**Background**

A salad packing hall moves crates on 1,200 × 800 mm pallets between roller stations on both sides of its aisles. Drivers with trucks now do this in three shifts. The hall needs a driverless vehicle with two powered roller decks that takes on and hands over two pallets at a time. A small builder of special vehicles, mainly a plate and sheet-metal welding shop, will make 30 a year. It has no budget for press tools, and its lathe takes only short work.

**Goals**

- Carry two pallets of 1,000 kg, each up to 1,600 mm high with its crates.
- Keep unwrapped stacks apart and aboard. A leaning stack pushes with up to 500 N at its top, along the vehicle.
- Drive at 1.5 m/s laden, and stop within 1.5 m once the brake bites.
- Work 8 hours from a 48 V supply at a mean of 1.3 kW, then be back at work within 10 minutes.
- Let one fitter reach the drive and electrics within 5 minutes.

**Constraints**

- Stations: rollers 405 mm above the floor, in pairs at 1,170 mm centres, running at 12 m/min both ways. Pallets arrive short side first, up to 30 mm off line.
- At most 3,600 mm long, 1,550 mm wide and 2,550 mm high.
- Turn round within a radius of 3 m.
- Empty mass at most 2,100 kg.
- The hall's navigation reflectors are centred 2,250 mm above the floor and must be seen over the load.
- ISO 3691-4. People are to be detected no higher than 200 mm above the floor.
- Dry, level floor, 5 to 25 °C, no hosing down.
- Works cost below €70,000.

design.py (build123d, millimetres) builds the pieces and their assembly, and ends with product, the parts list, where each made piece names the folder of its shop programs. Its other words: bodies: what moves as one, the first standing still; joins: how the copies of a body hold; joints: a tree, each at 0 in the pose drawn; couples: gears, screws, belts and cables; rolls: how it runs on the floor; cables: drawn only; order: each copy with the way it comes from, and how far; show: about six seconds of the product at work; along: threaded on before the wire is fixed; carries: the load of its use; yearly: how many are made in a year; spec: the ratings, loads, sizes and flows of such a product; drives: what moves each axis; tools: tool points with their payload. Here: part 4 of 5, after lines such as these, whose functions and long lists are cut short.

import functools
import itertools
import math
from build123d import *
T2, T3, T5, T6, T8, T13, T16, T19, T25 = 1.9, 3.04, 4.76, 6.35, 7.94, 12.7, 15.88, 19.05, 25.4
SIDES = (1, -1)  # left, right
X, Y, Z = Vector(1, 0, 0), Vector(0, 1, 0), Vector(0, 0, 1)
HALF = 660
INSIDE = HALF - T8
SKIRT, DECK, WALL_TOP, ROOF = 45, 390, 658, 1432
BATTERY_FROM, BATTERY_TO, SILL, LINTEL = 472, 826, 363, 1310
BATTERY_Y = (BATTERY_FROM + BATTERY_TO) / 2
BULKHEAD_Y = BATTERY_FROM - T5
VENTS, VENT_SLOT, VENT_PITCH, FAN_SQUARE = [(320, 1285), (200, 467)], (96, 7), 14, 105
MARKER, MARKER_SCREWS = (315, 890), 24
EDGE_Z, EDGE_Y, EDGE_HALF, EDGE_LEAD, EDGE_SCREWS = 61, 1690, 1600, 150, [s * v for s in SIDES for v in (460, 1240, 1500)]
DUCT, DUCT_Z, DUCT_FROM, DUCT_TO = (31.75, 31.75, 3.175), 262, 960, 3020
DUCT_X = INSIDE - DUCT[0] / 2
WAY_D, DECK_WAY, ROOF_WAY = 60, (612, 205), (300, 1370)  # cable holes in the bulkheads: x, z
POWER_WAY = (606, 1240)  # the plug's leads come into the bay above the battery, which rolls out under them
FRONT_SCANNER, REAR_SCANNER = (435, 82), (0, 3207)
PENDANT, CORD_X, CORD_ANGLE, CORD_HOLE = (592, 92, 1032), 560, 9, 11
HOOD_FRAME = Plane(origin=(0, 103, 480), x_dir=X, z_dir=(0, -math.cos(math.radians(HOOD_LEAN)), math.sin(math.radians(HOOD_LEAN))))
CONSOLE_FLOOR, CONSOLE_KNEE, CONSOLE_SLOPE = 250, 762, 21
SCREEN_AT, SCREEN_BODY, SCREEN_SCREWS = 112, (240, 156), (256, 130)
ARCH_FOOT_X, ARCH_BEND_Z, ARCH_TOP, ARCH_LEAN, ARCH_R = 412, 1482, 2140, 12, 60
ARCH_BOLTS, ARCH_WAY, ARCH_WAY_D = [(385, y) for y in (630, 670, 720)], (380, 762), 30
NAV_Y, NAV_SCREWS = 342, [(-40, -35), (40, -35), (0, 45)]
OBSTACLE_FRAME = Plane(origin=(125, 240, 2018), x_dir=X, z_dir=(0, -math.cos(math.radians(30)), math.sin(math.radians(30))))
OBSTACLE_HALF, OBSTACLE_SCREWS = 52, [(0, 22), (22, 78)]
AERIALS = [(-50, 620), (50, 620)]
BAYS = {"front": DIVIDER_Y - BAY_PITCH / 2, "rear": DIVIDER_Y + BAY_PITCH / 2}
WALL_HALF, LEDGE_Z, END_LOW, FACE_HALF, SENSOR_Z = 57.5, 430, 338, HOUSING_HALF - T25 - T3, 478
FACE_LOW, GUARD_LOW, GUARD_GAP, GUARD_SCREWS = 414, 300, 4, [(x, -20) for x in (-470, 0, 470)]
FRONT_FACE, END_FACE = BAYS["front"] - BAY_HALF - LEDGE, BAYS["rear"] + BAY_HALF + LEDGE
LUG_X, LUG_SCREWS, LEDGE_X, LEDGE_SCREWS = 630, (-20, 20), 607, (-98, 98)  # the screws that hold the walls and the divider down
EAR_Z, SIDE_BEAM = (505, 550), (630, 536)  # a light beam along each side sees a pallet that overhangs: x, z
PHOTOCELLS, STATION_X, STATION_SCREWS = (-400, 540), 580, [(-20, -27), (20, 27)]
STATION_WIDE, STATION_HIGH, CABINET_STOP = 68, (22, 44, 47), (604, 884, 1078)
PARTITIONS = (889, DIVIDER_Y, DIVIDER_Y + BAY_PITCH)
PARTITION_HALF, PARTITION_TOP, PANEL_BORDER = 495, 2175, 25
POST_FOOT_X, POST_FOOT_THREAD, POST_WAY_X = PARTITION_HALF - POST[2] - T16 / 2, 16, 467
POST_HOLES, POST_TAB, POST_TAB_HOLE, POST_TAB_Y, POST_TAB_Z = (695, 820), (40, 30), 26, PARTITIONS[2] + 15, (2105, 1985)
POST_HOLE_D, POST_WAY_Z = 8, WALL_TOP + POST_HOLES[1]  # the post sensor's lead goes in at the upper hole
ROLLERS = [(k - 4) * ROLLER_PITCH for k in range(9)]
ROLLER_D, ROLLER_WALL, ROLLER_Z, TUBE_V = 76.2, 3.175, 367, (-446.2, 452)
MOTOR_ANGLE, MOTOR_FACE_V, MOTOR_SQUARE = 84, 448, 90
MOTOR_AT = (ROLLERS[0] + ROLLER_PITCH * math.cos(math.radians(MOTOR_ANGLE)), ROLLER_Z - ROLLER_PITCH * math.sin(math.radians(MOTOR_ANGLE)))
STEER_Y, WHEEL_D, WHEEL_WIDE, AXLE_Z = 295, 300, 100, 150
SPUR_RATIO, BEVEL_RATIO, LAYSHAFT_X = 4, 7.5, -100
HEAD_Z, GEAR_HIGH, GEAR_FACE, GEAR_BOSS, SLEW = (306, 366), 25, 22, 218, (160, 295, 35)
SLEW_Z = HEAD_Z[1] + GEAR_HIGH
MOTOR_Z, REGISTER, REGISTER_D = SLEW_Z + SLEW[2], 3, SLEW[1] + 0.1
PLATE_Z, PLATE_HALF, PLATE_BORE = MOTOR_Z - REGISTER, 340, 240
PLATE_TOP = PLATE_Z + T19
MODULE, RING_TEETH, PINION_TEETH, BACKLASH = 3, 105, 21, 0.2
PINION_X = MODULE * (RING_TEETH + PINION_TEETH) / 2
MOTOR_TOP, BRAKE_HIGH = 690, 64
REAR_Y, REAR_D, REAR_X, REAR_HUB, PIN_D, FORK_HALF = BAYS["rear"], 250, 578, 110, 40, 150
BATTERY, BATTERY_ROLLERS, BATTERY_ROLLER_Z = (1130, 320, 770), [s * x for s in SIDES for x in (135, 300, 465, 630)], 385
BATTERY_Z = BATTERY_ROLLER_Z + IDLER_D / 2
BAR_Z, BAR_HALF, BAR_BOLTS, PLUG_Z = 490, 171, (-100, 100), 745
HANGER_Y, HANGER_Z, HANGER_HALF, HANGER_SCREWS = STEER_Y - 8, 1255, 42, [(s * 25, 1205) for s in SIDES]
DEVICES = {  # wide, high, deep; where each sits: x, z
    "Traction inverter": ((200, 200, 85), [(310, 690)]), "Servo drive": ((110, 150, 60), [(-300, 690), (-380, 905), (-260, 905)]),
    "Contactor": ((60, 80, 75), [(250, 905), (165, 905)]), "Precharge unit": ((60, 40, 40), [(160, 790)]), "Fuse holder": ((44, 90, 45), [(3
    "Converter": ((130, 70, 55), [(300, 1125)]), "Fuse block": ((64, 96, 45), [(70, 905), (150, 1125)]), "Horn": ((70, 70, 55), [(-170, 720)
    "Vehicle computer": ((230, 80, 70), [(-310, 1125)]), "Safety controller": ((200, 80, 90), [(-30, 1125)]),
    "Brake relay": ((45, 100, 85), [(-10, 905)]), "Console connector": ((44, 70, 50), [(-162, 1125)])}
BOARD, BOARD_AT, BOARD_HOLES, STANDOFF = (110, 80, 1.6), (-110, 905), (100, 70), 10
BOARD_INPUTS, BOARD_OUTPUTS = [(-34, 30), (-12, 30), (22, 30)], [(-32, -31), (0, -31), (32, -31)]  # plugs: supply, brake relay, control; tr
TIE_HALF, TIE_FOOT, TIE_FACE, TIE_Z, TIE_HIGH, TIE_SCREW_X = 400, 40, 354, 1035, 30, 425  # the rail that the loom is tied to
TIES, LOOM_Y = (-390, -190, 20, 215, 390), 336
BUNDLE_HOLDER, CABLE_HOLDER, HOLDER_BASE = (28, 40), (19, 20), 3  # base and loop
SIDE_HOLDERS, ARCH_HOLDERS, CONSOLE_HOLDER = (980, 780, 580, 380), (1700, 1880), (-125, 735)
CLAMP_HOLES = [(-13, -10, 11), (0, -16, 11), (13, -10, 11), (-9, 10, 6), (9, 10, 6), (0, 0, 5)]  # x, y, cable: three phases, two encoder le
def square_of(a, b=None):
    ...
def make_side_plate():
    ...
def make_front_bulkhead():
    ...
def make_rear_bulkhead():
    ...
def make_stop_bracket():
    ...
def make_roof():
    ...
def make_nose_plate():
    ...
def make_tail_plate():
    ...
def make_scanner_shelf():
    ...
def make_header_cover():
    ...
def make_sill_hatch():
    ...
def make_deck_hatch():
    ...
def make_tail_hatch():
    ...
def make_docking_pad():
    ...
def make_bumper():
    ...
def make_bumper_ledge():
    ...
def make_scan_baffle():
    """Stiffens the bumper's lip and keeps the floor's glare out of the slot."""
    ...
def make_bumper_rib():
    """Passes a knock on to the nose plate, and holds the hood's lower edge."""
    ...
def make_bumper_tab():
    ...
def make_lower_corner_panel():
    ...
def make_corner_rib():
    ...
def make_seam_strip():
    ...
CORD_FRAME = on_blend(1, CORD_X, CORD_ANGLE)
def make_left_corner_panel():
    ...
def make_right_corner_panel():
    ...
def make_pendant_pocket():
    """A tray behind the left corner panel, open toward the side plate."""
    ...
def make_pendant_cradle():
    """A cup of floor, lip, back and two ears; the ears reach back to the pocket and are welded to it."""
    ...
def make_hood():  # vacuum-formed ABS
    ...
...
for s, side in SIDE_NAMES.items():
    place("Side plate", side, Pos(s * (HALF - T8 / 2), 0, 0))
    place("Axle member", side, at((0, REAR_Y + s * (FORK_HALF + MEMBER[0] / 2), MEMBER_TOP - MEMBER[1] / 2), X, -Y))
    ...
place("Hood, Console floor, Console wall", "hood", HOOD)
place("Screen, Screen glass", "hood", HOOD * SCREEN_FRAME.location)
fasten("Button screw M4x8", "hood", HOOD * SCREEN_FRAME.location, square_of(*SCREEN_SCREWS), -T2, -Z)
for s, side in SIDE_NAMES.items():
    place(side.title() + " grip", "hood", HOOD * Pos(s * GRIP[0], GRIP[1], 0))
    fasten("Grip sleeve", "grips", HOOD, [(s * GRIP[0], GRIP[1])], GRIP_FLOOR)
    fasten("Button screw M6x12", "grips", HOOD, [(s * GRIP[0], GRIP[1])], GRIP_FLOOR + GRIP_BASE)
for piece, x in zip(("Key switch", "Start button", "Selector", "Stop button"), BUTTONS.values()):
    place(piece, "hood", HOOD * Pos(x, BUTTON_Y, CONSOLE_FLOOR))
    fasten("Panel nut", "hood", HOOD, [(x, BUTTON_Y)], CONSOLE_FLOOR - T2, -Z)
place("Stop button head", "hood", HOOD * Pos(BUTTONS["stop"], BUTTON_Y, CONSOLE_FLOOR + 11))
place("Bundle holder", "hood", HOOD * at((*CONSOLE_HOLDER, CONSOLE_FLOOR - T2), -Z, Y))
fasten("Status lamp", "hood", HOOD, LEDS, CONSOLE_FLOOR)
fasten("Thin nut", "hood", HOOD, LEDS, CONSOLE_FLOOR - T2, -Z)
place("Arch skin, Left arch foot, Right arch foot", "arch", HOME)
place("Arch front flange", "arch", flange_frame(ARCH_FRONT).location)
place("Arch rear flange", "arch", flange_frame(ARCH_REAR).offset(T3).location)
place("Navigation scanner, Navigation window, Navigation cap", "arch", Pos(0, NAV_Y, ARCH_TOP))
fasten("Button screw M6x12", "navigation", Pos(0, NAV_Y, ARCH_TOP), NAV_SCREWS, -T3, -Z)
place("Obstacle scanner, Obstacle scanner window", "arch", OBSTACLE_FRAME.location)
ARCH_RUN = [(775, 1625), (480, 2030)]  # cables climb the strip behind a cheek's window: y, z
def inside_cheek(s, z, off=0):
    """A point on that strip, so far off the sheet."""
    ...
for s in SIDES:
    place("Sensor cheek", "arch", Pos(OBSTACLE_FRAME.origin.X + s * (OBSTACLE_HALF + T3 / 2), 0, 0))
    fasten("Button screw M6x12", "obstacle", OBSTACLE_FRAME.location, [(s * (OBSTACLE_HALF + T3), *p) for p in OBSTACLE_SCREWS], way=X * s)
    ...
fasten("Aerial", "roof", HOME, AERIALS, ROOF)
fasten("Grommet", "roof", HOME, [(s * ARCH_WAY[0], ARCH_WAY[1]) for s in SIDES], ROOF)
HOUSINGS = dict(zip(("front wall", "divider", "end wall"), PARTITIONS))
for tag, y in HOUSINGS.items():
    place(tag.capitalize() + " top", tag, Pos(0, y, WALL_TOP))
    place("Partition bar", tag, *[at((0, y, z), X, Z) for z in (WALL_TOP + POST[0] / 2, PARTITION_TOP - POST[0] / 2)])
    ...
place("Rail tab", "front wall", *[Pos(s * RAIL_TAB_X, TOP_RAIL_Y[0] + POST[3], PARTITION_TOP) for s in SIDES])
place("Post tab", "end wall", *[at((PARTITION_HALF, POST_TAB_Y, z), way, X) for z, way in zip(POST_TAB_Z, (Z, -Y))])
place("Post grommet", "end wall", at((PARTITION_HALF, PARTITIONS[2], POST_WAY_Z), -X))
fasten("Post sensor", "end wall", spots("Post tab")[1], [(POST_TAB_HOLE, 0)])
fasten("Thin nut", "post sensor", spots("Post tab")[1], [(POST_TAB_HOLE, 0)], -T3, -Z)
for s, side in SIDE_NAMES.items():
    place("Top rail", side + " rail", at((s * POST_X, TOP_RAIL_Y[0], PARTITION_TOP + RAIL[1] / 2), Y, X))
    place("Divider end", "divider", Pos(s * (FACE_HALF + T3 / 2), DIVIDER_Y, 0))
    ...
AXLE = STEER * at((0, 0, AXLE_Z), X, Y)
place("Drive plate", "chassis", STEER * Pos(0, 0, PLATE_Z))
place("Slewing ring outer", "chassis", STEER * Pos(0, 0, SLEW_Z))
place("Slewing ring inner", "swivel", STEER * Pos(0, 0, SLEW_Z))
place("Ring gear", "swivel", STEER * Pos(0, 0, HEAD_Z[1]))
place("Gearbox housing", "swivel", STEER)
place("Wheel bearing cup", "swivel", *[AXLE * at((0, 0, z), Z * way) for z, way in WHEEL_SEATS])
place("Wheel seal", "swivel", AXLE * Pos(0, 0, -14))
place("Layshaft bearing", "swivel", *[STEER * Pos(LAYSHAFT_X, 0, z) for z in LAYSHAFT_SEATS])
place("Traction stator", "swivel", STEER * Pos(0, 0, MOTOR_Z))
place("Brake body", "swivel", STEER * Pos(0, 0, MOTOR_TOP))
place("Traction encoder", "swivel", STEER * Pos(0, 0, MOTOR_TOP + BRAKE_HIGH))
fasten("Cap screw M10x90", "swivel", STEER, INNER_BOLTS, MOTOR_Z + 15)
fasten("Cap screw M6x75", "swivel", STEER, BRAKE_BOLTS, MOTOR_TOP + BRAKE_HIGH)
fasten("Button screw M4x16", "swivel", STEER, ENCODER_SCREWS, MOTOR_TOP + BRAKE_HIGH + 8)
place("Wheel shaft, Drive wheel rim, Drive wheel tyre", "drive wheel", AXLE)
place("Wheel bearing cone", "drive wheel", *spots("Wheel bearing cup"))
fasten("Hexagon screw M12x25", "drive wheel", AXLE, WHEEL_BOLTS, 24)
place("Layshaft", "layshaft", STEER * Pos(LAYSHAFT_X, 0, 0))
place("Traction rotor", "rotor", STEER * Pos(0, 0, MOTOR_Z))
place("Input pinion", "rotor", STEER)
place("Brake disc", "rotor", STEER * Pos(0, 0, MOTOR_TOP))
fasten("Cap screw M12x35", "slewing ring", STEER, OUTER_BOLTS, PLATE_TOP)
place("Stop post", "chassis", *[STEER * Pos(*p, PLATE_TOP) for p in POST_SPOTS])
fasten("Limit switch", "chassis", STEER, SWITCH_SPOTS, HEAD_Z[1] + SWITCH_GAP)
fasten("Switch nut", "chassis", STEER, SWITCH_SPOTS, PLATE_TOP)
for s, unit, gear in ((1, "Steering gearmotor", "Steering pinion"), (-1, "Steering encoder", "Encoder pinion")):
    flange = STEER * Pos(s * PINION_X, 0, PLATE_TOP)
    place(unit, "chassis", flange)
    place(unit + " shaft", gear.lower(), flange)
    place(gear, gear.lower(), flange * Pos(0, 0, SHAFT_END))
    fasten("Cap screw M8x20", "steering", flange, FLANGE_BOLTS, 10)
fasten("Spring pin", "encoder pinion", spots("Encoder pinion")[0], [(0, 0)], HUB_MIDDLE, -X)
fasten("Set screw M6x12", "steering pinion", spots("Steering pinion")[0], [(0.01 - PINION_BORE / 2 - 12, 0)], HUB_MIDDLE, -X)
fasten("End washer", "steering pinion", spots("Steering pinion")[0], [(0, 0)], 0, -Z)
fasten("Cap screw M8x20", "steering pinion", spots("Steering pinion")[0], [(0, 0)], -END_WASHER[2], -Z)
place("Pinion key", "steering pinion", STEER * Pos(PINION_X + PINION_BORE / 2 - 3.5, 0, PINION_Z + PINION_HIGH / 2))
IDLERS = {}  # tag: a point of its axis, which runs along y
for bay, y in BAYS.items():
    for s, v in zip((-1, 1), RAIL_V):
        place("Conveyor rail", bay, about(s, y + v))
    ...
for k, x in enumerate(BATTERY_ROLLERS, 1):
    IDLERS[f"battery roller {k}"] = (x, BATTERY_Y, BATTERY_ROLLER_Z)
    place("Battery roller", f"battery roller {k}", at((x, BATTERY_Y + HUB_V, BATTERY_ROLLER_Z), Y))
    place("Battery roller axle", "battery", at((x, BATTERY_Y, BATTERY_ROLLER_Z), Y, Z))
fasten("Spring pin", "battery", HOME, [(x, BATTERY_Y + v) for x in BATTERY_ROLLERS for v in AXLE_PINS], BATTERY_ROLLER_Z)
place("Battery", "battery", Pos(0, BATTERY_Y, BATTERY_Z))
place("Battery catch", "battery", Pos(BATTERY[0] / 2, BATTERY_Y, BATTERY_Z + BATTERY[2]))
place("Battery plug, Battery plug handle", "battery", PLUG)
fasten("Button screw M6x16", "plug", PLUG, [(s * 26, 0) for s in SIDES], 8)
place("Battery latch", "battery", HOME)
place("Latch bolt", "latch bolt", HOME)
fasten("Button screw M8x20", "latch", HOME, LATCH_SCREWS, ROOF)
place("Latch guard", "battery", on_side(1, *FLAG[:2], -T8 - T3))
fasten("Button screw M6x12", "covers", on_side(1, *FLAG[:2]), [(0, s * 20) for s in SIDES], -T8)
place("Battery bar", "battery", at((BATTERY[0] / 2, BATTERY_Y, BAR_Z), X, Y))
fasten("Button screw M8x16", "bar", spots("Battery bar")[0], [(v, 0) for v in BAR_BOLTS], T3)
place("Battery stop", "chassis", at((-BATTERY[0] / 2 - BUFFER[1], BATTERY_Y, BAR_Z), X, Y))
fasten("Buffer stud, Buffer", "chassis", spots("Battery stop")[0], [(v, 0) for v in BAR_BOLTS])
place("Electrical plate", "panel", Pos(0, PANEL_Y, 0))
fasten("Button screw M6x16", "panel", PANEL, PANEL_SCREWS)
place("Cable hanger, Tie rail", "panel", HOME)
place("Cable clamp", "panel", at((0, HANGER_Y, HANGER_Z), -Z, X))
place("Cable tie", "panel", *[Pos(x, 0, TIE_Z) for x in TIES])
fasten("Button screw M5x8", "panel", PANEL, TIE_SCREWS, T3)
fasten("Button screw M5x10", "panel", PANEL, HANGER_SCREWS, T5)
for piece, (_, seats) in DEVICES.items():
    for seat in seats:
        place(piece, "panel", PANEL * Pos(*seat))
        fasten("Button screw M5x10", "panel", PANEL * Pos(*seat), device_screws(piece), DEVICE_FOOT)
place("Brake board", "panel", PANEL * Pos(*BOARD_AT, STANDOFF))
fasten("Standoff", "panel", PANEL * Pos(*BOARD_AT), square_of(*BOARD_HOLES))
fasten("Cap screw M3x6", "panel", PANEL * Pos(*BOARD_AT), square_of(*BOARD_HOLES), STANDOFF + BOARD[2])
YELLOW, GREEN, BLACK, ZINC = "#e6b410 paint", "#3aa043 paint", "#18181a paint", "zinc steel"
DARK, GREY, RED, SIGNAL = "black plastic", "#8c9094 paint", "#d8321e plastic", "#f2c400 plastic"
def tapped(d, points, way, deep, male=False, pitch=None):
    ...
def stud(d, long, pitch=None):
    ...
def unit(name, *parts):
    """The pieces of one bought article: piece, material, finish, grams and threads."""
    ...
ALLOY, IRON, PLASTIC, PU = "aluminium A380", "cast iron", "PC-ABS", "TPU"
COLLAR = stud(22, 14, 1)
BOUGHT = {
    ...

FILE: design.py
    **unit("laser navigation scanner 360 degrees, 24 V 12 W", ("Navigation scanner", ALLOY, BLACK, 1500, tapped(6, NAV_SCREWS, Z, 12)), ("Navigation window", "PC", "#b01818 plastic", 200), ("Navigation cap", ALLOY, BLACK, 150)),
    **unit("obstacle laser scanner, 24 V 8 W", ("Obstacle scanner", ALLOY, "#1c74b0 paint", 900, [t for s in SIDES for t in tapped(6, [(s * OBSTACLE_HALF, *p) for p in OBSTACLE_SCREWS], X * -s, 12)]),
           ("Obstacle scanner window", "PC", DARK, 200)),
    **unit("open cable grommet for a 30 mm hole in 11 mm of plate", ("Grommet", "rubber EPDM", "black rubber", 8)),
    **unit("open cable grommet for a 60 mm hole in 5 mm of plate", ("Bulkhead grommet", "rubber EPDM", "black rubber", 12)),
    **unit("split multi-cable strain relief grommet for a 60 mm hole in 5 mm of plate, 6 cables of 5 to 11 mm", ("Cable clamp", "rubber EPDM", "black rubber", 35)),
    **unit("cable tie 4.8 x 200", ("Cable tie", "PA6", DARK, 1.3)),
    **unit("bonded tie mount 28 x 28 with cable tie 4.8 x 200", ("Bundle holder", "PA6", DARK, 3.6)),
    **unit("bonded tie mount 19 x 19 with cable tie 4.8 x 120", ("Cable holder", "PA6", DARK, 1.7)),
    **unit("rubber cord grip for a 6 mm cord and an 11 mm hole", ("Cord grip", "rubber EPDM", "black rubber", 1)),
    **unit("open cable grommet for a 4 mm cable and an 8 mm hole in 2 mm of wall", ("Post grommet", "rubber EPDM", "black rubber", 0.4)),
    **unit("WLAN rod aerial, M8 stud", ("Aerial", PU, DARK, 45, stud(8, 9))),
    **unit("photoelectric sensor M8, 24 V", ("Photocell", "stainless steel 303", "steel", 10, stud(8, 14, 1))),
    **unit("through-beam photoelectric sensor M8, sender or receiver, 6 m, 24 V", ("Side beam", "stainless steel 303", "steel", 10, stud(8, 14, 1))),
    **unit("diffuse photoelectric sensor 24 mm, M8 fixing, 24 V", ("Post sensor", PLASTIC, DARK, 18, stud(8, 14, 1))),
    **unit("round reflector 72 mm, M8 stud", ("Reflector", "acrylic", "#e8e4dc plastic", 35, stud(8, 14))),
    **unit("low emergency stop box 68 x 68 x 44 with M4 inserts, 2 NC, 24 V", ("Stop station base", "PC", SIGNAL, 70, tapped(4, STATION_SCREWS, Z, 12)), ("Stop station lid", "PC", SIGNAL, 90), ("Stop station head", "PC", RED, 25)),
    **unit("emergency stop mushroom button for a 22 mm hole, 2 NC, 24 V", ("Stop button", "PA6-GF30", DARK, 50, COLLAR), ("Stop button head", "PC", RED, 25)),
    **unit("illuminated push button 22 mm, 24 V, 1 NO", ("Start button", "PA6-GF30", "#18a878 plastic", 40, COLLAR)),
    **unit("selector switch 22 mm, 3 positions", ("Selector", "PA6-GF30", DARK, 45, COLLAR)),
    **unit("key switch 22 mm, 2 positions", ("Key switch", "zinc", "chrome", 80, COLLAR)),
    **unit("panel nut M22 x 1", ("Panel nut", "PA6-GF30", DARK, 2, tapped(22, [(0, 0, 0)], Z, 5, pitch=1))),
    **unit("touch screen 10 inch, 24 V 12 W", ("Screen", ALLOY, BLACK, 1400, tapped(4, square_of(*SCREEN_SCREWS), Z, 7.5)), ("Screen glass", "glass", "#b8cce8 plastic", 75)),
    **unit("hand control pendant 24 V with joystick, enabling switch and coiled cord", ("Pendant", PLASTIC, "#303236 plastic", 420), ("Pendant face", "PC", "#a8acb0 plastic", 5), ("Pendant gland", "PA6", RED, 15),
           ("Pendant cord", PU, DARK, 300))}


# ---------------------------------------------------------------- joins, joints and order of assembly

def joined(how, these, those):
    return [[a, b, how] for a in these for b in those]


def paired(how, these, those):
    return [[a, b, how] for a, b in zip(these, those)]


# Welds are MAG fillets, stitched on thin sheet and tacked on the nuts; the glue is a structural acrylic.
JOINS = joined("weld", names("Front bulkhead, Rear bulkhead, Roof, Nose plate, Tail plate, Deck member, Axle member"), names("Side plate"))
JOINS += joined("weld", names("Front bulkhead, Rear bulkhead"), names("Roof, Battery stop")) + joined("weld", names("Front bulkhead, Nose plate"), names("Drive wing"))
JOINS += paired("weld", names("Scanner shelf"), names("Nose plate, Tail plate")) + joined("press", names("Stop post"), names("Drive plate"))
for tag in ("front", "rear"):
    JOINS += joined("weld", names("Weld nut M6, Battery guide", tag), names(tag.title() + " bulkhead"))
JOINS += joined("weld", names("Axle member"), names("Fork cheek"))  # on an alignment bar through both forks
JOINS += joined("tie", names("Cable tie"), names("Tie rail")) + joined("glue", names("Bundle holder", "hood"), names("Console floor")) + joined("glue", names("Cable holder"), names("Arch skin"))
JOINS += paired("press", names("Spring pin"), names("Encoder pinion") + [axle for axle in names("Battery roller axle") for _ in AXLE_PINS])
JOINS += joined("press", names("Spring pin", "encoder pinion"), names("Steering encoder shaft")) + joined("press", names("Cable clamp"), names("Cable hanger"))
JOINS += joined("weld", names("Left corner panel"), names("Pendant pocket")) + joined("weld", names("Pendant cradle"), names("Pendant pocket")) + joined("rests", names("Pendant"), names("Pendant cradle"))
JOINS += joined("weld", names("Bumper"), names("Bumper ledge, Bumper rib, Scan baffle")) + paired("weld", names("Lower corner panel"), names("Corner rib"))
JOINS += joined("weld", names("Console wall"), names("Console floor")) + joined("glue", names("Hood"), names("Console wall, Left grip, Right grip"))
JOINS += joined("weld", names("Arch skin"), names("Arch front flange, Arch rear flange, Left arch foot, Right arch foot")) + joined("weld", names("Arch front flange"), names("Sensor cheek"))
JOINS += joined("weld", names("Divider face"), names("Divider top, Divider end")) + paired("weld", names("Divider ledge"), names("Divider foot"))
JOINS += paired("weld", [end for end in names("Divider end") for _ in LEDGE_SCREWS], names("Divider lug")) + paired("weld", [guard for guard in names("Chain guard") for _ in SIDES], names("Guard end"))
JOINS += paired("weld", names("Front wall cheek, End wall cheek"), names("Housing lug")) + paired("weld", names("Chain tray"), names("Conveyor rail")[1::2])
JOINS += joined("weld", names("Rail tab"), names("Partition bar", "front wall")[1:]) + joined("weld", names("Post tab"), names("Post", "end wall")[:1])
JOINS += paired("weld", [face for faces in zip(names("Divider face"), names("Wall face")) for face in faces for _ in GUARD_SCREWS], names("Guard tab"))
JOINS += joined("press", names("Input pinion"), names("Traction rotor"))
for side in SIDE_NAMES.values():
    corner = names(side.title() + " corner panel")
    JOINS += joined("weld", names("Side plate", side), names("Bumper tab, Drive wing, Cable duct", side) + corner) + joined("weld", corner, names("Seam strip", side))
    JOINS += joined("weld", names("Fork cheek", side), names("Fork bridge", side)) + joined("glue", names("Bundle holder", side), names("Side plate", side))
    JOINS += joined("weld", names("Top rail", side + " rail"), names("Spigot", side + " rail"))
for tag in HOUSINGS:
    top = names(tag.capitalize() + " top")
    JOINS += joined("weld", names("Post", tag), names("Partition bar", tag)) + joined("glue", names("Partition panel", tag), names("Post, Partition bar", tag))
    if tag != "divider":
        JOINS += joined("weld", top + names("Wall face", tag), names("Wall rib", tag)) + joined("weld", top, names("Wall face", tag))
for bay in BAYS:
    JOINS += joined("weld", names("Motor bracket", bay), names("Conveyor rail", bay)[1:])
    for k in range(len(ROLLERS)):
        tag = f"{bay} roller {k + 1}"
        JOINS += joined("weld", names("Roller tube", tag), names("Roller cap, Sprocket head, Guide flange", tag)) + paired("press", names("Bearing outer ring", tag), names("Roller cap, Sprocket head", tag))
    for side in SIDE_NAMES.values():
        JOINS += joined("weld", names("Entry bar", f"{bay} {side} entry"), names("Entry lug", f"{bay} {side} entry"))


def hinge(name, on, moves, point, axis, **more):
    return {"name": name, "type": "hinge", "on": on, "moves": moves, "at": tuple(Vector(point)), "axis": tuple(axis), **more}


JOINTS = [hinge("steering", "frame", "swivel", (0, STEER_Y, SLEW_Z), Z, range=[-90, 90]), hinge("traction", "swivel", "drive wheel", AXLE.position, X),
          hinge("layshaft", "swivel", "layshaft", (LAYSHAFT_X, STEER_Y, LAYSHAFT_SEATS[0]), Z), hinge("rotor", "swivel", "rotor", (0, STEER_Y, MOTOR_Z), Z),
          hinge("steering pinion", "frame", "steering pinion", (PINION_X, STEER_Y, PLATE_Z), Z), hinge("encoder pinion", "frame", "encoder pinion", (-PINION_X, STEER_Y, PLATE_Z), Z),
          {"name": "battery latch", "type": "slide", "on": "frame", "moves": "latch bolt", "at": (sum(BOLT_X) / 2, sum(BOLT_Y) / 2, 1260), "axis": tuple(Z), "range": [0, LATCH_LIFT], "holds_by": "hand"}]
JOINTS += [hinge(side + " wheel", "frame", side + " wheel", (s * REAR_X, REAR_Y, REAR_D / 2), X) for s, side in SIDE_NAMES.items()]
JOINTS += [hinge(tag, "frame", tag, point, Y) for tag, point in IDLERS.items()]
COUPLES = [{"follows": gear.lower(), "drive": "steering", "ratio": -RING_TEETH / PINION_TEETH, "between": names(gear + ", Ring gear")} for gear in ("Steering pinion", "Encoder pinion")]
COUPLES += [{"follows": "layshaft", "drive": "traction", "ratio": BEVEL_RATIO, "between": names("Layshaft, Wheel shaft"), "unit": True},
            {"follows": "rotor", "drive": "layshaft", "ratio": -SPUR_RATIO, "between": names("Input pinion, Layshaft"), "unit": True}]
DRIVES = [{"joint": "steering", "by": names("Steering gearmotor, Steering gearmotor shaft"), "rated": 250, "peak": 500, "speed": 60, "brake": False},
          {"joint": "traction", "by": names("Traction stator, Traction rotor"), "rated": 220, "peak": 550, "speed": 650, "brake": True}]
for bay, y in BAYS.items():
    JOINTS += [hinge(bay + " conveyor", "frame", bay + " sprocket", (MOTOR_AT[0], y + MOTOR_FACE_V, MOTOR_AT[1]), Y)]
    DRIVES += [{"joint": bay + " conveyor", "by": names("Conveyor gearmotor, Conveyor gearmotor shaft", bay, bay + " sprocket"), "rated": 68, "peak": 140, "speed": 300, "brake": True}]
    driver, wheel = bay + " conveyor", names("Motor sprocket", bay + " sprocket")
    for k, (x, chain) in enumerate(zip(ROLLERS, names("Chain", bay)), 1):
        tag = f"{bay} roller {k}"
        JOINTS += [hinge(tag, "frame", tag, (x, y, ROLLER_Z), Y)]
        COUPLES += [{"follows": tag, "drive": driver, "between": names("Sprocket head", tag) + wheel, "belt": chain}]
        driver, wheel = tag, names("Sprocket head", tag)


def put(copies, way=None, travel=60):
    return [{"put": list(copies), **({"from": tuple(Vector(way)), "travel": travel} if way else {})}]


def fit(pieces, *tags, way=Z, travel=None):
    """Steps for the copies of a piece or unit, each along an axis of its own: one step for each direction."""
    steps = {}
    for piece in pieces.split(", "):
        for name, (tag, spot) in zip(names(piece), PLACES[piece]):
            if not tags or tag in tags:
                steps.setdefault(tuple(round(v, 4) + 0.0 for v in (spot * Pos(way)).position - spot.position), []).append(name)
    return [step for along, copies in steps.items() for step in put(copies, along, travel or SCREWS.get(pieces, [50])[-1] + 10)]


def group(name, steps, way, travel):
    """Built on a bench, then brought in as one."""
    return [{"group": name, "steps": steps}, {"put": ["@" + name], "from": tuple(way), "travel": travel}]


def chassis_steps():
    steps = put(names("Side plate", "left")) + put(names("Front bulkhead, Rear bulkhead, Nose plate, Tail plate, Deck member, Axle member"), -X) + put(names("Roof, Drive wing"), Z, 1100)
    steps += put(names("Battery stop"), -X, 100) + put(names("Side plate", "right"), -X)
    for side in SIDE_NAMES.values():
        steps += group(side + " fork", put(names("Fork cheek", side)) + put(names("Fork bridge", side), Z, 100), Z, 400)
    steps += put(names("Cable duct"), Z, 700) + put(names("Scanner shelf", "front"), -Z, 300)
    steps += put(names("Scanner shelf", "rear"), -Y) + put(names("Bumper tab"), -Y) + fit("Weld nut M6", travel=20) + fit("Battery guide", way=Y)
    steps += group("left corner", put(names("Left corner panel")) + put(names("Seam strip", "left") + names("Pendant pocket"), Y, 100) + put(names("Pendant cradle"), -Y, 100), Vector(0, -1, 1), 300)
    return steps + group("right corner", put(names("Right corner panel")) + put(names("Seam strip", "right"), Y), Vector(0, -1, 1), 300)


def drive_steps():
    """The whole steered drive is built and tried on the bench."""
    drive = put(names("Gearbox housing, Wheel shaft, Layshaft, Wheel bearing cup, Wheel bearing cone, Layshaft bearing, Wheel seal")) + put(names("Drive wheel rim, Drive wheel tyre"), X, 200)
    drive += fit("Hexagon screw M12x25", "drive wheel") + fit("Ring gear") + fit("Slewing ring inner, Slewing ring outer")
    drive += group("traction motor", put(names("Traction stator, Traction rotor")) + put(names("Input pinion"), -Z), Z, 130) + fit("Cap screw M10x90")
    drive += fit("Brake body, Brake disc", travel=110) + fit("Cap screw M6x75") + fit("Traction encoder") + fit("Button screw M4x16", "swivel")
    steps = put(names("Drive plate")) + fit("Stop post", travel=130) + group("drive unit", drive, -Z, 800) + fit("Cap screw M12x35", "slewing ring") + fit("Limit switch", travel=90) + fit("Switch nut")
    motor = put(names("Steering gearmotor, Steering gearmotor shaft")) + put(names("Pinion key"), X, 30) + put(names("Steering pinion"), -Z) + fit("End washer")
    steps += group("steering gearmotor", motor + fit("Cap screw M8x20", "steering pinion") + fit("Set screw M6x12", "steering pinion"), Z, 90)
    encoder = put(names("Steering encoder, Steering encoder shaft")) + put(names("Encoder pinion"), -Z) + fit("Spring pin", "encoder pinion", travel=30)
    return steps + group("steering encoder", encoder, Z, 90) + fit("Cap screw M8x20", "steering")


def running_gear_steps():
    steps = fit("Edge rail, Edge rubber", way=X) + fit("Button screw M6x16", "edges") + fit("Fan", "upper", travel=200) + fit("Fan", "lower") + fit("Button screw M4x16", "fans") + fit("Bundle holder", *SIDE_NAMES.values())
    scanner = "Safety scanner, Safety scanner window"
    steps += fit("Set screw M6x12", "scanners") + put(names(scanner, "front"), -Z, 250) + put(names(scanner, "rear"), Y, 140) + fit("Button screw M6x20")
    steps += fit("Tail hatch") + fit("Button screw M6x10", "tail") + fit("Bulkhead grommet", way=-Z) + fit("Cord grip", way=-Z) + fit("Buffer stud, Buffer")
    steps += group("drive module", drive_steps(), -Z, 850) + fit("Cap screw M12x35", "wings")
    for x, roller in sorted(zip(BATTERY_ROLLERS, names("Battery roller")), key=lambda row: abs(row[0])):
        steps += put([roller], X * math.copysign(1, x), HALF + 60 - abs(x))
    steps += put(names("Battery roller axle"), Y, 380) + fit("Spring pin", "battery", travel=30)
    steps += put(names("Rear wheel centre, Rear wheel tread, Rear wheel bearings"), -Z, 300) + fit("Axle pin", travel=170) + put(names("Keeper plate"), Z) + fit("Cap screw M8x20", "keepers")
    panel = put(names("Electrical plate")) + fit(", ".join(DEVICES)) + fit("Cable hanger, Tie rail", way=-Y) + fit("Button screw M5x10") + fit("Button screw M5x8") + fit("Cable clamp", way=-Z)
    panel += fit("Standoff") + fit("Brake board") + fit("Cap screw M3x6")
    steps += group("electrical plate", panel, Z, 950) + fit("Button screw M6x16", "panel") + [{"put": [tie], "in_place": "tied"} for tie in names("Cable tie")]
    return steps + put(names("Hood bracket"), -Y) + fit("Button screw M6x16", "hood brackets")


def conveyor_steps(bay):
    near, far = names("Conveyor rail", bay)
    motor = put(names("Conveyor gearmotor, Conveyor gearmotor shaft", bay, bay + " sprocket")) + fit("Sprocket key", bay + " sprocket", way=X, travel=30) + put(names("Motor sprocket", bay + " sprocket"), Y)
    bed = put([far]) + put(names("Motor bracket, Chain tray", bay), -Y) + group(bay + " gearmotor", motor + fit("Set screw M6x12", bay + " sprocket"), -Y, 80) + fit("Flange bolt M8x20", bay + " motor", travel=30)
    for k in range(len(ROLLERS)):
        tag = f"{bay} roller {k + 1}"
        roller = put(names("Roller tube", tag)) + fit("Guide flange", tag, way=-Z) + put(names("Roller cap", tag), -Y) + put(names("Sprocket head", tag), Y) + put(names("Roller shaft", tag + " shaft"), -Y, 1000)
        for way, support, *rings in zip((-Y, Y), names("Support ring", tag + " shaft"), names("Bearing inner ring", tag + " shaft"), names("Bearing outer ring", tag)):
            roller += put(rings, way, 40) + put([support], way, 20)
        bed += group(tag, roller, Z, 150)
    bed += fit("Hexagon screw M12x25", f"{bay} 1") + put([near], -Y, 150) + fit("Hexagon screw M12x25", f"{bay} -1") + [{"put": [chain], "in_place": "threaded"} for chain in names("Chain", bay)]
    steps = group(bay + " conveyor", bed, Z, 600) + fit("Cap screw M8x16", bay + " rails")
    for side in SIDE_NAMES.values():
        tag = f"{bay} {side} entry"
        entry = put(names("Entry bar", tag)) + put(names("Entry lug", tag), Z) + put(names("Entry roller", *[f"{tag} {k}" for k in (1, 2, 3)]), Z) + put(names("Entry axle", tag), Y, 900)
        steps += group(tag, entry + fit("Set screw M5x10", tag), Z, 300)
    return steps


def deck_steps():
    steps, stations = fit("Button screw M8x16", "entries"), "Stop station base, Stop station lid, Stop station head"
    for tag, (s, side) in itertools.product(HOUSINGS, SIDE_NAMES.items()):  # cheeks and feet are screwed flat to the side plates first
        seat, lug = names("Front wall cheek, End wall cheek, Divider foot, Housing lug, Divider ledge", f"{tag} {side}")
        steps += group(f"{tag} {side}", put([seat]) + put([lug], -Z if tag == "divider" else X * -s), Z, 400)
    steps += fit("Button screw M8x16", "housings")
    for tag in HOUSINGS:
        housing = put(names(tag.capitalize() + " top")) + put(names("Divider face, Wall face", tag), -Z) + fit("Guard tab", tag, way=-Y) + fit("Wall rib", tag, way=Y)
        for s, end in zip(SIDES, names("Divider end", tag)):
            housing += put([end], X * s)
        housing += fit("Divider lug", tag, way=-Z) + fit(stations, tag) + fit("Button screw M4x16", tag) + fit("Reflector, Photocell", tag) + fit("Nut, Thin nut", tag, travel=40)
        frame = put(names("Post", tag)) + put(names("Partition bar", tag), Y, 100) + fit("Rail tab", tag) + fit("Post tab", tag, way=X) + fit("Partition panel", tag)
        frame += put(names("Post foot", tag), -Z, 130) + fit("Button screw M8x12", tag + " posts")
        steps += group(tag, housing + group(tag + " partition", frame, Z, 100) + fit("Flange bolt M8x20", tag + " feet", travel=30), Z, 1200)
    steps += fit("Button screw M8x16", "lugs") + fit("Side beam, Post sensor") + fit("Thin nut", "post sensor", travel=30) + fit("Post grommet", way=-Z)
    for name, (tag, spot) in zip(names("Thin nut"), PLACES["Thin nut"]):  # these go in through the hand slots
        if tag == "side beams":
            back, inward = (spot * Pos(Z)).position - spot.position, X * -math.copysign(1, spot.position.X)
            steps += [{"put": [name], "path": [tuple(back * 55), tuple(inward * 130 + Z * 70), tuple(back * -120)]}]
    for tag in ("left stop", "right stop"):
        steps += group(tag, put(names("Stop bracket", tag)) + fit(stations, tag) + fit("Button screw M4x16", tag), Y, 120)
    steps += fit("Button screw M6x16", "stops")
    for side in SIDE_NAMES.values():
        steps += group(side + " rail", put(names("Top rail", side + " rail")) + put(names("Spigot", side + " rail"), -Z), Z, 130)
    steps += fit("Button screw M8x12", "rails")
    for tag, spot in PLACES["Chain guard"]:  # clear of the reflectors, up, and out at the side
        steps += [{"group": tag, "steps": put(names("Chain guard", tag)) + put(names("Guard end", tag), -Z, 140)},
                  {"put": ["@" + tag], "path": [tuple((spot * Pos(0, -5.5, 0)).position - spot.position), [0, 0, 380], [1400, 0, 0]]}]
    return steps + fit("Button screw M6x10", "guards")


def cover_steps():
    arch = put(names("Arch skin")) + put(names("Left arch foot, Right arch foot"), -Z, 250) + put(names("Arch rear flange"), Y, 500) + put(names("Arch front flange"), -Y, 500) + put(names("Sensor cheek"), -Y, 200)
    arch += fit("Navigation scanner, Navigation window, Navigation cap") + fit("Button screw M6x12", "navigation") + fit("Signal lamp, Signal lamp lens") + fit("Panel nut", "arch")
    arch += fit("Obstacle scanner, Obstacle scanner window", travel=150) + fit("Button screw M6x12", "obstacle") + fit("Cable holder")
    steps = put(names("Battery latch, Latch bolt"), -Z, 300) + fit("Button screw M8x20", "latch") + fit("Aerial") + group("arch", arch, Z, 100) + fit("Button screw M8x12", "arch", travel=26) + fit("Grommet", way=-Z)
    for side in SIDE_NAMES.values():
        steps += group(side + " lower corner", put(names("Lower corner panel", side)) + put(names("Corner rib", side), Y), -Y, 100)
    steps += fit("Button screw M6x10", "corners") + fit("Button screw M6x16", "corners")
    console = put(names("Console floor")) + fit("Console wall") + fit("Screen, Screen glass") + fit("Button screw M4x8") + fit("Key switch, Start button, Selector, Stop button, Stop button head, Status lamp")
    hood = put(names("Hood")) + group("console", console + fit("Panel nut, Thin nut, Bundle holder", "hood"), HOOD_FRAME.z_dir, 200) + fit("Left grip, Right grip", travel=100)
    steps += group("bumper", put(names("Bumper")) + put(names("Bumper ledge"), Z) + put(names("Scan baffle, Bumper rib"), Y, 80), -Y, 150) + fit("Button screw M6x12", "bumper")
    steps += [{"group": "hood", "steps": hood}, {"put": ["@hood"], "path": [[0, 0, 45], tuple(HOOD_FRAME.z_dir * 400)]}] + fit("Grip sleeve", travel=80) + fit("Button screw M6x12", "grips", travel=80)
    steps += [{**put(names("Battery, Battery catch"), X, 1300)[0], "aside": {"Latch bolt-1": [0, 0, LATCH_LIFT]}}] + fit("Battery bar", travel=120) + fit("Button screw M8x16", "bar")
    steps += fit("Battery plug, Battery plug handle", travel=120) + fit("Button screw M6x16", "plug") + fit("Sill hatch, Deck hatch, Docking pad, Marker lamp, Latch guard") + fit("Pad sleeve")
    steps += [step for s, side in SIDE_NAMES.items() for step in put(names("Header cover", side), X * s)]
    steps += [step for kind in ("M4x16", "M6x12", "M6x16", "M8x12") for step in fit("Button screw " + kind, "covers")]
    return steps + [{"put": names("Pendant, Pendant face, Pendant gland, Pendant cord"), "path": [[0, 0, 36], [0, -150, 90]]}]


# 48 V, 160 A: battery, plug, main fuse, two contactors in series, then the traction inverter (150 A) and a fuse block that feeds three servo drives (30 A each); the minus returns over the block's bus.
# The precharge unit bridges the second contactor, and fills the drives' capacitors through 10 ohms (4.8 A) before that closes.
# 24 V, 16 A: converter, fed through the 15 A control fuse and switched on by the key; a second fuse block feeds computer, safety controller, brake board and fans, and these the sensors. Feeds from a block have two cores.
# The safety controller gives the four drives their logic supply and both torque-off lines, so that they and their encoders stay awake in a stop.
# Traction motor (three cores of 25 mm2) and its encoder: inverter. Steering gearmotor and absolute encoder: first servo drive. Conveyor gearmotors: second and third servo drives.
# Each gearmotor's own encoder has a screened lead to its servo drive, which commutates the motor by it; the absolute encoder goes to the drive's second input.
# The traction encoder and the absolute encoder also report to the safety controller, which watches speed and steering angle and picks the scanners' fields by them.
# Three brakes (1.3 A and 2 x 0.5 A): the brake relay opens their plus and the brake board their minus; the safety controller works both, and reads both back. Signal and marker lamps: brake board.
# Seven stop buttons, two safety scanners, two contact edges, limit switches, battery latch, start button, selector, pendant and horn: safety controller, which drops both contactors and the brakes.
# Navigation and obstacle scanners, aerials, side beams, post sensor, screen and status lamps: vehicle computer, with CAN to the four drives.
# All of the console's leads end in one connector, after a loop that lets the hood be set down before it is unplugged.

CABLES, _ = [], None
BEND, LINK_Y = 3.2, 316  # bend radius in diameters; short links lie in front of the loom
LOOM_X = INSIDE - HOLDER_BASE - BUNDLE_HOLDER[1] / 2
BUNDLE = itertools.cycle(itertools.product((-9, -3, 3, 9), repeat=2))  # each run takes the next place in the loom
POWER, MOTOR, DATA = "black rubber", "#d86a18 plastic", "#55585c plastic"


def cable(d, finish, *corners, swivels=0):
    """A run through rounded corners. _ keeps a coordinate; the first corners may turn with the steering."""
    points = [Vector(corners[0])]
    for corner in corners[1:]:
        point = Vector(*[old if new is None else new for old, new in zip(points[-1], corner)])
        points += [point] * ((point - points[-1]).length > 1)
    ways = [(b - a).normalized() for a, b in zip(points, points[1:])]
    through = [(0, points[0], ways[0])]
    for k, (a, b) in enumerate(zip(ways, ways[1:]), 1):
        back = BEND * d * math.tan(math.radians(a.get_angle(b)) / 2)
        through += [(k, points[k] - a * back, a), (k, points[k] + b * back, b)] if back > 0.5 else [(k, points[k], a)]
    through += [(len(ways), points[-1], ways[-1])]
    CABLES.append({"d": d, "finish": finish, "through": [["swivel" if k < swivels else "frame", tuple(p), tuple(way)] for k, p, way in through]})


def ports(piece, copy=0):
    return [(spots(piece)[copy] * Pos(*p, DEVICES[piece][0][2])).position for p in SOCKETS[piece]]

def into(port, lane):
    """The last corners of a run that lies in the plane y = lane in front of the devices."""
    return (port.X, lane, port.Z), port


def link(d, finish, a, b, lane=LINK_Y):
    cable(d, finish, a, (_, lane, _), *into(b, lane))


def along_rail(port, x, place_in_loom=None):
    """From a port onto the tie rail, and along it to x."""
    u, v = place_in_loom or next(BUNDLE)
    return port, (_, LOOM_Y + u, _), (_, _, TIE_Z + v), (x, _, _)


def off_rail(x, port, u, v):
    """Onto the tie rail at x, along it, and into a port."""
    return (x, LOOM_Y + u, TIE_Z + v), (port.X, _, _), (_, _, port.Z), port


def wire(d, finish, a, b):
    """From port to port over the tie rail, unless one lies over the other."""
    if abs(a.X - b.X) > 2.2 * BEND * d:
        cable(d, finish, *along_rail(a, b.X), (_, _, b.Z), b)
    else:
        link(d, finish, a, b, LOOM_Y)


def down_side(s, port, u, v):
    """Along the rail to a side plate, and down it through the holders."""
    return *along_rail(port, s * (LOOM_X + v), (u, v)), (_, _, SIDE_HOLDERS[-1] - 40), (s * (DECK_WAY[0] + v), _, DECK_WAY[1] + 65)


def along_deck(s, port, duct=True):
    """On under the battery, and into the duct."""
    u, v = next(BUNDLE)
    mouth = [(_, DUCT_FROM - 110, _), (s * (DUCT_X + 0.7 * v), DUCT_FROM - 15, DUCT_Z + 17 + 0.7 * u)]
    return *down_side(s, port, u, v), (_, _, DECK_WAY[1] + u), *mouth * duct


def under_roof(s, port):
    """Up from a port, and through the bulkhead over the battery."""
    u, v = next(BUNDLE)
    x = s * ROOF_WAY[0] + v
    start = along_rail(port, x, (u, v)) if abs(port.X - x) > 150 else (port, (_, LOOM_Y + u, _), (_, _, 1200), (x, _, 1300))
    return *start, (_, _, ROOF_WAY[1] + u)


def up_arch(s, k, port, top):
    """On through the roof and up the inside of a cheek; k is the run's place in the holders."""
    off = HOLDER_BASE + CABLE_HOLDER[1] / 2 + 3.5 * k
    return *under_roof(s, port), (_, ARCH_WAY[1], _), (s * (ARCH_WAY[0] - 3.5 * k), _, _), (_, _, ARCH_BEND_Z), inside_cheek(s, ARCH_RUN[0][1], off), inside_cheek(s, top, off)


INVERTER, FUSE, PRECHARGE, CONVERTER, COMPUTER, SAFETY, RELAY, CONSOLE = (ports(piece) for piece in (
    "Traction inverter", "Fuse holder", "Precharge unit", "Converter", "Vehicle computer", "Safety controller", "Brake relay", "Console connector"))
SERVOS, CONTACTORS, (BLOCK_48, BLOCK_24) = ([ports(piece, k) for k in range(len(PLACES[piece]))] for piece in ("Servo drive", "Contactor", "Fuse block"))
SUPPLY_PLUG, RELAY_PLUG, CONTROL_PLUG, TRACTION_PLUG, CONVEYOR_PLUG, LAMP_PLUG = ((spots("Brake board")[0] * Pos(*p, BOARD[2])).position for p in BOARD_INPUTS + BOARD_OUTPUTS)
PLUG_X = BATTERY[0] / 2 + 20
LEAD_LOW, LEAD_RISE, LEAD_LOOP = 960, 1140, 50  # the plug's leads rise outside the catch, loop through the bulkhead, and drop behind the loom

for s, end, lane in ((1, FUSE[0], 330), (-1, INVERTER[1], 312)):  # plus, minus
    cable(11, POWER, (430, BATTERY_Y + 136 + 7 * s, BATTERY_Z + BATTERY[2] - 45), (_, _, BATTERY_Z + BATTERY[2] + 26), (PLUG_X + 12, _, _), (_, _, PLUG_Z - 130 + 8 * s), (PLUG_X, BATTERY_Y + 9 * s, _), (_, _, PLUG_Z - 58))
    cable(11, POWER, (PLUG_X, BATTERY_Y + 20 * s, PLUG_Z + 75), (_, _, LEAD_LOW + 9 * s), (POWER_WAY[0], BULKHEAD_Y + LEAD_LOOP + 7 * s, LEAD_RISE + 9 * s), (_, _, POWER_WAY[1] + 7 * s),
          (_, BULKHEAD_Y - LEAD_LOOP - 7 * s, _), (_, _, LEAD_LOW + 9 * s), (_, lane, _), *into(end, lane))
for a, b in ((FUSE[1], CONTACTORS[0][0]), (CONTACTORS[0][2], CONTACTORS[1][0]), (CONTACTORS[1][2], INVERTER[0])):
    link(11, POWER, a, b)
link(9, POWER, CONTACTORS[1][2], BLOCK_48[0])
link(5, POWER, CONTACTORS[1][0], PRECHARGE[0])
link(5, POWER, CONTACTORS[1][2], PRECHARGE[2])
link(5, POWER, RELAY[1], RELAY_PLUG)
wire(9, POWER, INVERTER[1], BLOCK_48[1])
for a, b in ((FUSE[2], CONVERTER[1]), (BLOCK_48[1], CONVERTER[2]), (CONVERTER[0], BLOCK_24[0])):
    wire(6, POWER, a, b)
for servo, way in zip(SERVOS, (6, 3, 5)):
    wire(8, POWER, BLOCK_48[way], servo[0])
for k, end in enumerate((COMPUTER[5], SAFETY[7], SUPPLY_PLUG)):
    wire(5, POWER, BLOCK_24[3 + 2 * k], end)
for first, chain in ((COMPUTER[6], [servo[1] for servo in SERVOS] + [INVERTER[6]]), (SAFETY[13], [servo[4] for servo in SERVOS] + [INVERTER[7]])):  # CAN; logic supply and torque off
    for a, b in zip([first] + chain, chain):
        wire(5, DATA, a, b)
for a, b in ((COMPUTER[11], SAFETY[16]), (SAFETY[17], CONTROL_PLUG), (SAFETY[19], RELAY[0]), (SAFETY[15], CONTACTORS[0][1]), (SAFETY[23], CONTACTORS[1][1]), (SAFETY[6], PRECHARGE[1]),
             (SAFETY[20], ports("Horn")[0]), (CONSOLE[1], SAFETY[12]), (CONSOLE[1], CONVERTER[3]), (CONSOLE[1], COMPUTER[9])):
    wire(5, DATA, a, b)

# the steered drive's cables hang from the clamp along the steering axis, where they only twist
TAILS = [(*p, MOTOR_TOP + 12) for p in GLANDS] + [(x, 0, MOTOR_TOP + BRAKE_HIGH + 52) for x in ENCODER_SOCKETS] + [(0, -56, MOTOR_TOP + BRAKE_HIGH)]
for k, ((x, y, z), (a, b, d), port) in enumerate(zip(TAILS, CLAMP_HOLES, INVERTER[2:6] + [SAFETY[18], TRACTION_PLUG])):
    u, v = [(-8, -8), (-8, 4), (3, -2)][k] if d > 6 else next(BUNDLE)
    cable(d, MOTOR if d > 6 else DATA, (x, STEER_Y + y, z), (_, _, 840), (a, HANGER_Y + b, 940), (_, _, HANGER_Z + 6 * d), (100, LOOM_Y + u, _), *off_rail(100, port, u, v), swivels=3)
for d, finish, x, port, u in ((9, MOTOR, PINION_X, SERVOS[0][2], 0), (6, DATA, PINION_X - FEEDBACK_OFF, SERVOS[0][3], 9)):
    cable(d, finish, (x, STEER_Y, PLATE_TOP + 283), (_, _, 790), (_, LOOM_Y + u, 900), *off_rail(x, port, u, 0))
for x, port in zip(ENCODER_SOCKETS, (SERVOS[0][5], SAFETY[11])):
    u, v = next(BUNDLE)
    cable(6, DATA, (x - PINION_X, STEER_Y, PLATE_TOP + 84), (_, _, 570), (_, LOOM_Y + u, 640), *off_rail(x - PINION_X, port, u, v))
for s, (x, y), port in zip(SIDES, SWITCH_SPOTS, SAFETY[21:23]):
    u, v = next(BUNDLE)
    cable(4, DATA, (x, STEER_Y + y, HEAD_Z[1] + SWITCH_GAP + SWITCH_LONG), (_, _, 500), (135, STEER_Y + s * 80, _), (_, _, 700), (_, LOOM_Y + u, 800), *off_rail(135, port, u, v))

# decks: the gearmotors' leads on the right, signals on the left
for y, servo in zip(BAYS.values(), SERVOS[1:]):
    x, v, z = MOTOR_AT[0] - 54, y + MOTOR_FACE_V - 255, MOTOR_AT[1]  # the gearmotor's socket
    for d, finish, port, up in ((9, MOTOR, servo[2], 3), (5, POWER, CONVEYOR_PLUG, -5), (6, DATA, servo[3], FEEDBACK_OFF)):
        cable(d, finish, *along_deck(-1, port), (_, v - 260, _), (_, v - 200, DUCT_Z + 43), (x - 31, v - 140, _), (_, v - 60, z + up), (_, v, _), (x, _, _))
cable(6, DATA, *along_deck(1, SAFETY[0]), (_, REAR_SCANNER[1], _), (_, _, 220), (51, _, _))
for port, y in zip(SAFETY[1:3], PARTITIONS[1:]):
    cable(5, DATA, *along_deck(1, port), (_, y, _), (_, _, 320), (STATION_X, _, _), (_, _, WALL_TOP))
    cable(5, DATA, (STATION_X - 5, y + 4, WALL_TOP), (_, _, 570), (-STATION_X, _, _), (_, _, WALL_TOP))
for s, port in zip(SIDES, SAFETY[3:5]):
    cable(4, DATA, *along_deck(s, port, duct=False), (_, BATTERY_TO + T5 + 11, _), (_, _, 940), (s * (CABINET_STOP[0] + 11), CABINET_STOP[1], 990), (_, _, CABINET_STOP[2] - STATION_WIDE / 2))
for port, y, way in ((COMPUTER[7], FRONT_FACE - 40, -1), (COMPUTER[8], END_FACE + 40, 1)):
    cable(4, DATA, *along_deck(1, port, duct=way > 0), (_, y + 22 * way, _), (_, _, SENSOR_Z), (PHOTOCELLS[1], _, _), (_, y, _))
    cable(4, DATA, (PHOTOCELLS[0], y, SENSOR_Z), (_, y + 22 * way, _), (PHOTOCELLS[1], _, _), (_, y, _))
    for x, cell in zip((-SIDE_BEAM[0], SIDE_BEAM[0]), PHOTOCELLS):
        cable(4, DATA, (x, y, SIDE_BEAM[1]), (_, y + 22 * way, _), (_, _, SENSOR_Z), (cell, _, _), (_, y, _))
cable(4, DATA, (PARTITION_HALF + POST_TAB_HOLE, POST_TAB_Y + 22, POST_TAB_Z[1]), (_, POST_TAB_Y + 40, _), (PARTITION_HALF + 3, POST_TAB_Y + 15, 1900), (_, _, POST_WAY_Z + 90),
      (PARTITION_HALF + 18, PARTITIONS[2], POST_WAY_Z + 40), (_, _, POST_WAY_Z), (POST_WAY_X, _, _), (_, _, SENSOR_Z), (PHOTOCELLS[1], END_FACE + 62, _), (_, END_FACE + 40, _))

# cabinet
cable(6, DATA, *down_side(1, SAFETY[8], *next(BUNDLE)), (_, _, 215), (FRONT_SCANNER[0], _, _), (_, FRONT_SCANNER[1] + 52, _))
cable(5, DATA, *under_roof(1, SAFETY[5]), (_, 560, _), (555, _, _))
cable(6, POWER, *along_rail(SAFETY[14], 500), (CORD_X, 270, 960), CORD_FRAME.from_local_coords((0, 0, -100)), CORD_WAY[-1])
for k, s in enumerate(SIDES):
    cable(5, DATA, *down_side(s, SAFETY[9 + k], *next(BUNDLE)), (_, _, 120), (_, EDGE_LEAD, _), (_, _, EDGE_Z), (s * HALF, _, _))
    cable(4, POWER, *along_rail(LAMP_PLUG, s * 510), (s * 560, MARKER[0] - 20, _), (_, MARKER[0], MARKER[1]), (s * HALF, _, _))
    for y, z in VENTS:
        (u, v), edge = next(BUNDLE), math.copysign(1, TIE_Z - z)
        cable(4, POWER, *along_rail(BLOCK_24[4], s * (LOOM_X + v), (u, v)), (_, _, z + 210 * edge), (s * (INSIDE - 12), y, z + 110 * edge), (_, _, z + 59.5 * edge))
    cable(4, POWER, *under_roof(-1, COMPUTER[k]), (_, AERIALS[k][1], _), (AERIALS[k][0], _, _), (_, _, ROOF - 9))
    cable(4, POWER, *up_arch(s, -1, LAMP_PLUG, 1960), *((spots("Signal lamp")[k] * Pos(0, 0, -v)).position for v in (80, 44)))
cable(6, DATA, *up_arch(-1, 1, COMPUTER[2], ARCH_RUN[1][1]), (-230, 400, 2090), (0, NAV_Y, _), (_, _, ARCH_TOP))
cable(6, DATA, *up_arch(1, 1, COMPUTER[3], ARCH_RUN[1][1]), (240, 400, 2060), (OBSTACLE_FRAME.origin.X, 370, 2010), OBSTACLE_FRAME.from_local_coords((0, 0, -60)), OBSTACLE_FRAME.origin)

# console: through the holder on its back, down round the service loop, and up to the connector
LOOP_Y, LOOP_LOW = (225, 290), 800
for piece, d, deep in (("Key switch", 5, 44), ("Start button", 5, 44), ("Stop button", 5, 44), ("Selector", 5, 44), ("Screen", 5, 42), ("Status lamp", 3, 22)):
    for spot in spots(piece):
        u, v = next(BUNDLE)
        y, z = CONSOLE_HOLDER[1] + u, CONSOLE_FLOOR - T2 - HOLDER_BASE - BUNDLE_HOLDER[1] / 2 + v
        gather = [HOOD_FRAME.from_local_coords(p) for p in ((-50, y + 12, z - 45), (CONSOLE_HOLDER[0] + 30, y, z), (CONSOLE[0].X - 10 + u, y, z))]
        cable(d, DATA, *((spot * Pos(0, 0, -w)).position for w in (deep, deep + 35)), *gather, (_, LOOP_Y[0] + v, _), (_, _, LOOP_LOW + v), (_, LOOP_Y[1] - v, _), *into(CONSOLE[0] + Vector(u, 0, v) * 0.7, LOOP_Y[1] - v))


if __name__ == "__main__":
    assembly = Compound(children=[
        *[spot * piece for piece in [make_front_bulkhead()] for spot in spots("Front bulkhead")],  # Front bulkhead
        *[spot * piece for piece in [make_rear_bulkhead()] for spot in spots("Rear bulkhead")],  # Rear bulkhead
        *[spot * piece for piece in [make_roof()] for spot in spots("Roof")],  # Roof
        *[spot * piece for piece in [make_nose_plate()] for spot in spots("Nose plate")],  # Nose plate
        *[spot * piece for piece in [make_tail_plate()] for spot in spots("Tail plate")],  # Tail plate
        *[spot * piece for piece in [make_tail_hatch()] for spot in spots("Tail hatch")],  # Tail hatch
        *[spot * piece for piece in [screw(*SCREWS["Button screw M6x10"])] for spot in spots("Button screw M6x10")],  # Button screw M6x10
        *[spot * piece for piece in [make_weld_nut_m6()] for spot in spots("Weld nut M6")],  # Weld nut M6
        *[spot * piece for piece in [make_battery_guide()] for spot in spots("Battery guide")],  # Battery guide
        *[spot * piece for piece in [make_bulkhead_grommet()] for spot in spots("Bulkhead grommet")],  # Bulkhead grommet
        *[spot * piece for piece in [make_left_corner_panel()] for spot in spots("Left corner panel")],  # Left corner panel
        *[spot * piece for piece in [make_right_corner_panel()] for spot in spots("Right corner panel")],  # Right corner panel
        *[spot * piece for piece in [make_pendant_pocket()] for spot in spots("Pendant pocket")],  # Pendant pocket
        *[spot * piece for piece in [make_pendant_cradle()] for spot in spots("Pendant cradle")],  # Pendant cradle
        *[spot * piece for piece in [make_pendant()] for spot in spots("Pendant")],  # Pendant
        *[spot * piece for piece in [make_pendant_face()] for spot in spots("Pendant face")],  # Pendant face
        *[spot * piece for piece in [make_pendant_gland()] for spot in spots("Pendant gland")],  # Pendant gland
        *[spot * piece for piece in [make_pendant_cord()] for spot in spots("Pendant cord")],  # Pendant cord
        *[spot * piece for piece in [make_bumper()] for spot in spots("Bumper")],  # Bumper
        *[spot * piece for piece in [make_cord_grip()] for spot in spots("Cord grip")],  # Cord grip
        *[spot * piece for piece in [make_scan_baffle()] for spot in spots("Scan baffle")],  # Scan baffle
        *[spot * piece for piece in [make_bumper_rib()] for spot in spots("Bumper rib")],  # Bumper rib
        *[spot * piece for piece in [make_scanner_shelf()] for spot in spots("Scanner shelf")],  # Scanner shelf
        *[spot * piece for piece in [make_safety_scanner()] for spot in spots("Safety scanner")],  # Safety scanner
        *[spot * piece for piece in [make_safety_scanner_window()] for spot in spots("Safety scanner window")],  # Safety scanner window
        *[spot * piece for piece in [screw(*SCREWS["Set screw M6x12"])] for spot in spots("Set screw M6x12")],  # Set screw M6x12
        *[spot * piece for piece in [screw(*SCREWS["Button screw M6x20"])] for spot in spots("Button screw M6x20")],  # Button screw M6x20
        *[spot * piece for piece in [make_side_plate()] for spot in spots("Side plate")],  # Side plate
        *[spot * piece for piece in [make_axle_member()] for spot in spots("Axle member")],  # Axle member
        *[spot * piece for piece in [make_drive_wing()] for spot in spots("Drive wing")],  # Drive wing
        *[spot * piece for piece in [screw(*SCREWS["Cap screw M12x35"])] for spot in spots("Cap screw M12x35")],  # Cap screw M12x35
        *[spot * piece for piece in [make_bundle_holder()] for spot in spots("Bundle holder")],  # Bundle holder
        *[spot * piece for piece in [make_cable_duct()] for spot in spots("Cable duct")],  # Cable duct
        *[spot * piece for piece in [make_hood_bracket()] for spot in spots("Hood bracket")],  # Hood bracket
        *[spot * piece for piece in [screw(*SCREWS["Button screw M6x16"])] for spot in spots("Button screw M6x16")],  # Button screw M6x16
        *[spot * piece for piece in [make_stop_bracket()] for spot in spots("Stop bracket")],  # Stop bracket
        *[spot * piece for piece in [make_stop_station_base()] for spot in spots("Stop station base")],  # Stop station base
        *[spot * piece for piece in [make_stop_station_lid()] for spot in spots("Stop station lid")],  # Stop station lid
        *[spot * piece for piece in [make_stop_station_head()] for spot in spots("Stop station head")],  # Stop station head
        *[spot * piece for piece in [screw(*SCREWS["Button screw M4x16"])] for spot in spots("Button screw M4x16")],  # Button screw M4x16
        *[spot * piece for piece in [make_header_cover()] for spot in spots("Header cover")],  # Header cover
        *[spot * piece for piece in [screw(*SCREWS["Button screw M8x12"])] for spot in spots("Button screw M8x12")],  # Button screw M8x12
        *[spot * piece for piece in [make_sill_hatch()] for spot in spots("Sill hatch")],  # Sill hatch
        *[spot * piece for piece in [screw(*SCREWS["Button screw M6x12"])] for spot in spots("Button screw M6x12")],  # Button screw M6x12
        *[spot * piece for piece in [make_deck_hatch()] for spot in spots("Deck hatch")],  # Deck hatch
        *[spot * piece for piece in [make_docking_pad()] for spot in spots("Docking pad")],  # Docking pad
        *[spot * piece for piece in [make_pad_sleeve()] for spot in spots("Pad sleeve")],  # Pad sleeve
        *[spot * piece for piece in [make_marker_lamp()] for spot in spots("Marker lamp")],  # Marker lamp
        *[spot * piece for piece in [make_fan()] for spot in spots("Fan")],  # Fan
        *[spot * piece for piece in [make_edge_rail()] for spot in spots("Edge rail")],  # Edge rail
        *[spot * piece for piece in [make_edge_rubber()] for spot in spots("Edge rubber")],  # Edge rubber
        *[spot * piece for piece in [make_bumper_ledge()] for spot in spots("Bumper ledge")],  # Bumper ledge
        *[spot * piece for piece in [make_bumper_tab()] for spot in spots("Bumper tab")],  # Bumper tab
        *[spot * piece for piece in [make_lower_corner_panel()] for spot in spots("Lower corner panel")],  # Lower corner panel
        *[spot * piece for piece in [make_corner_rib()] for spot in spots("Corner rib")],  # Corner rib
        *[spot * piece for piece in [make_seam_strip()] for spot in spots("Seam strip")],  # Seam strip
        *[spot * piece for piece in [make_fork_cheek()] for spot in spots("Fork cheek")],  # Fork cheek
        *[spot * piece for piece in [make_fork_bridge()] for spot in spots("Fork bridge")],  # Fork bridge
        *[spot * piece for piece in [make_rear_wheel_centre()] for spot in spots("Rear wheel centre")],  # Rear wheel centre
        *[spot * piece for piece in [make_rear_wheel_tread()] for spot in spots("Rear wheel tread")],  # Rear wheel tread
        *[spot * piece for piece in [make_rear_wheel_bearings()] for spot in spots("Rear wheel bearings")],  # Rear wheel bearings
        *[spot * piece for piece in [make_axle_pin()] for spot in spots("Axle pin")],  # Axle pin
        *[spot * piece for piece in [make_keeper_plate()] for spot in spots("Keeper plate")],  # Keeper plate
        *[spot * piece for piece in [screw(*SCREWS["Cap screw M8x20"])] for spot in spots("Cap screw M8x20")],  # Cap screw M8x20
        *[spot * piece for piece in [make_hood()] for spot in spots("Hood")],  # Hood
        *[spot * piece for piece in [make_console_floor()] for spot in spots("Console floor")],  # Console floor
        *[spot * piece for piece in [make_console_wall()] for spot in spots("Console wall")],  # Console wall
        *[spot * piece for piece in [make_screen()] for spot in spots("Screen")],  # Screen
        *[spot * piece for piece in [make_screen_glass()] for spot in spots("Screen glass")],  # Screen glass
        *[spot * piece for piece in [screw(*SCREWS["Button screw M4x8"])] for spot in spots("Button screw M4x8")],  # Button screw M4x8
        *[spot * piece for piece in [make_left_grip()] for spot in spots("Left grip")],  # Left grip
        *[spot * piece for piece in [make_grip_sleeve()] for spot in spots("Grip sleeve")],  # Grip sleeve
        *[spot * piece for piece in [make_right_grip()] for spot in spots("Right grip")],  # Right grip
        *[spot * piece for piece in [make_key_switch()] for spot in spots("Key switch")],  # Key switch
        *[spot * piece for piece in [make_panel_nut()] for spot in spots("Panel nut")],  # Panel nut
        *[spot * piece for piece in [make_start_button()] for spot in spots("Start button")],  # Start button
        *[spot * piece for piece in [make_selector()] for spot in spots("Selector")],  # Selector
        *[spot * piece for piece in [make_stop_button()] for spot in spots("Stop button")],  # Stop button
        *[spot * piece for piece in [make_stop_button_head()] for spot in spots("Stop button head")],  # Stop button head
        *[spot * piece for piece in [make_status_lamp()] for spot in spots("Status lamp")],  # Status lamp
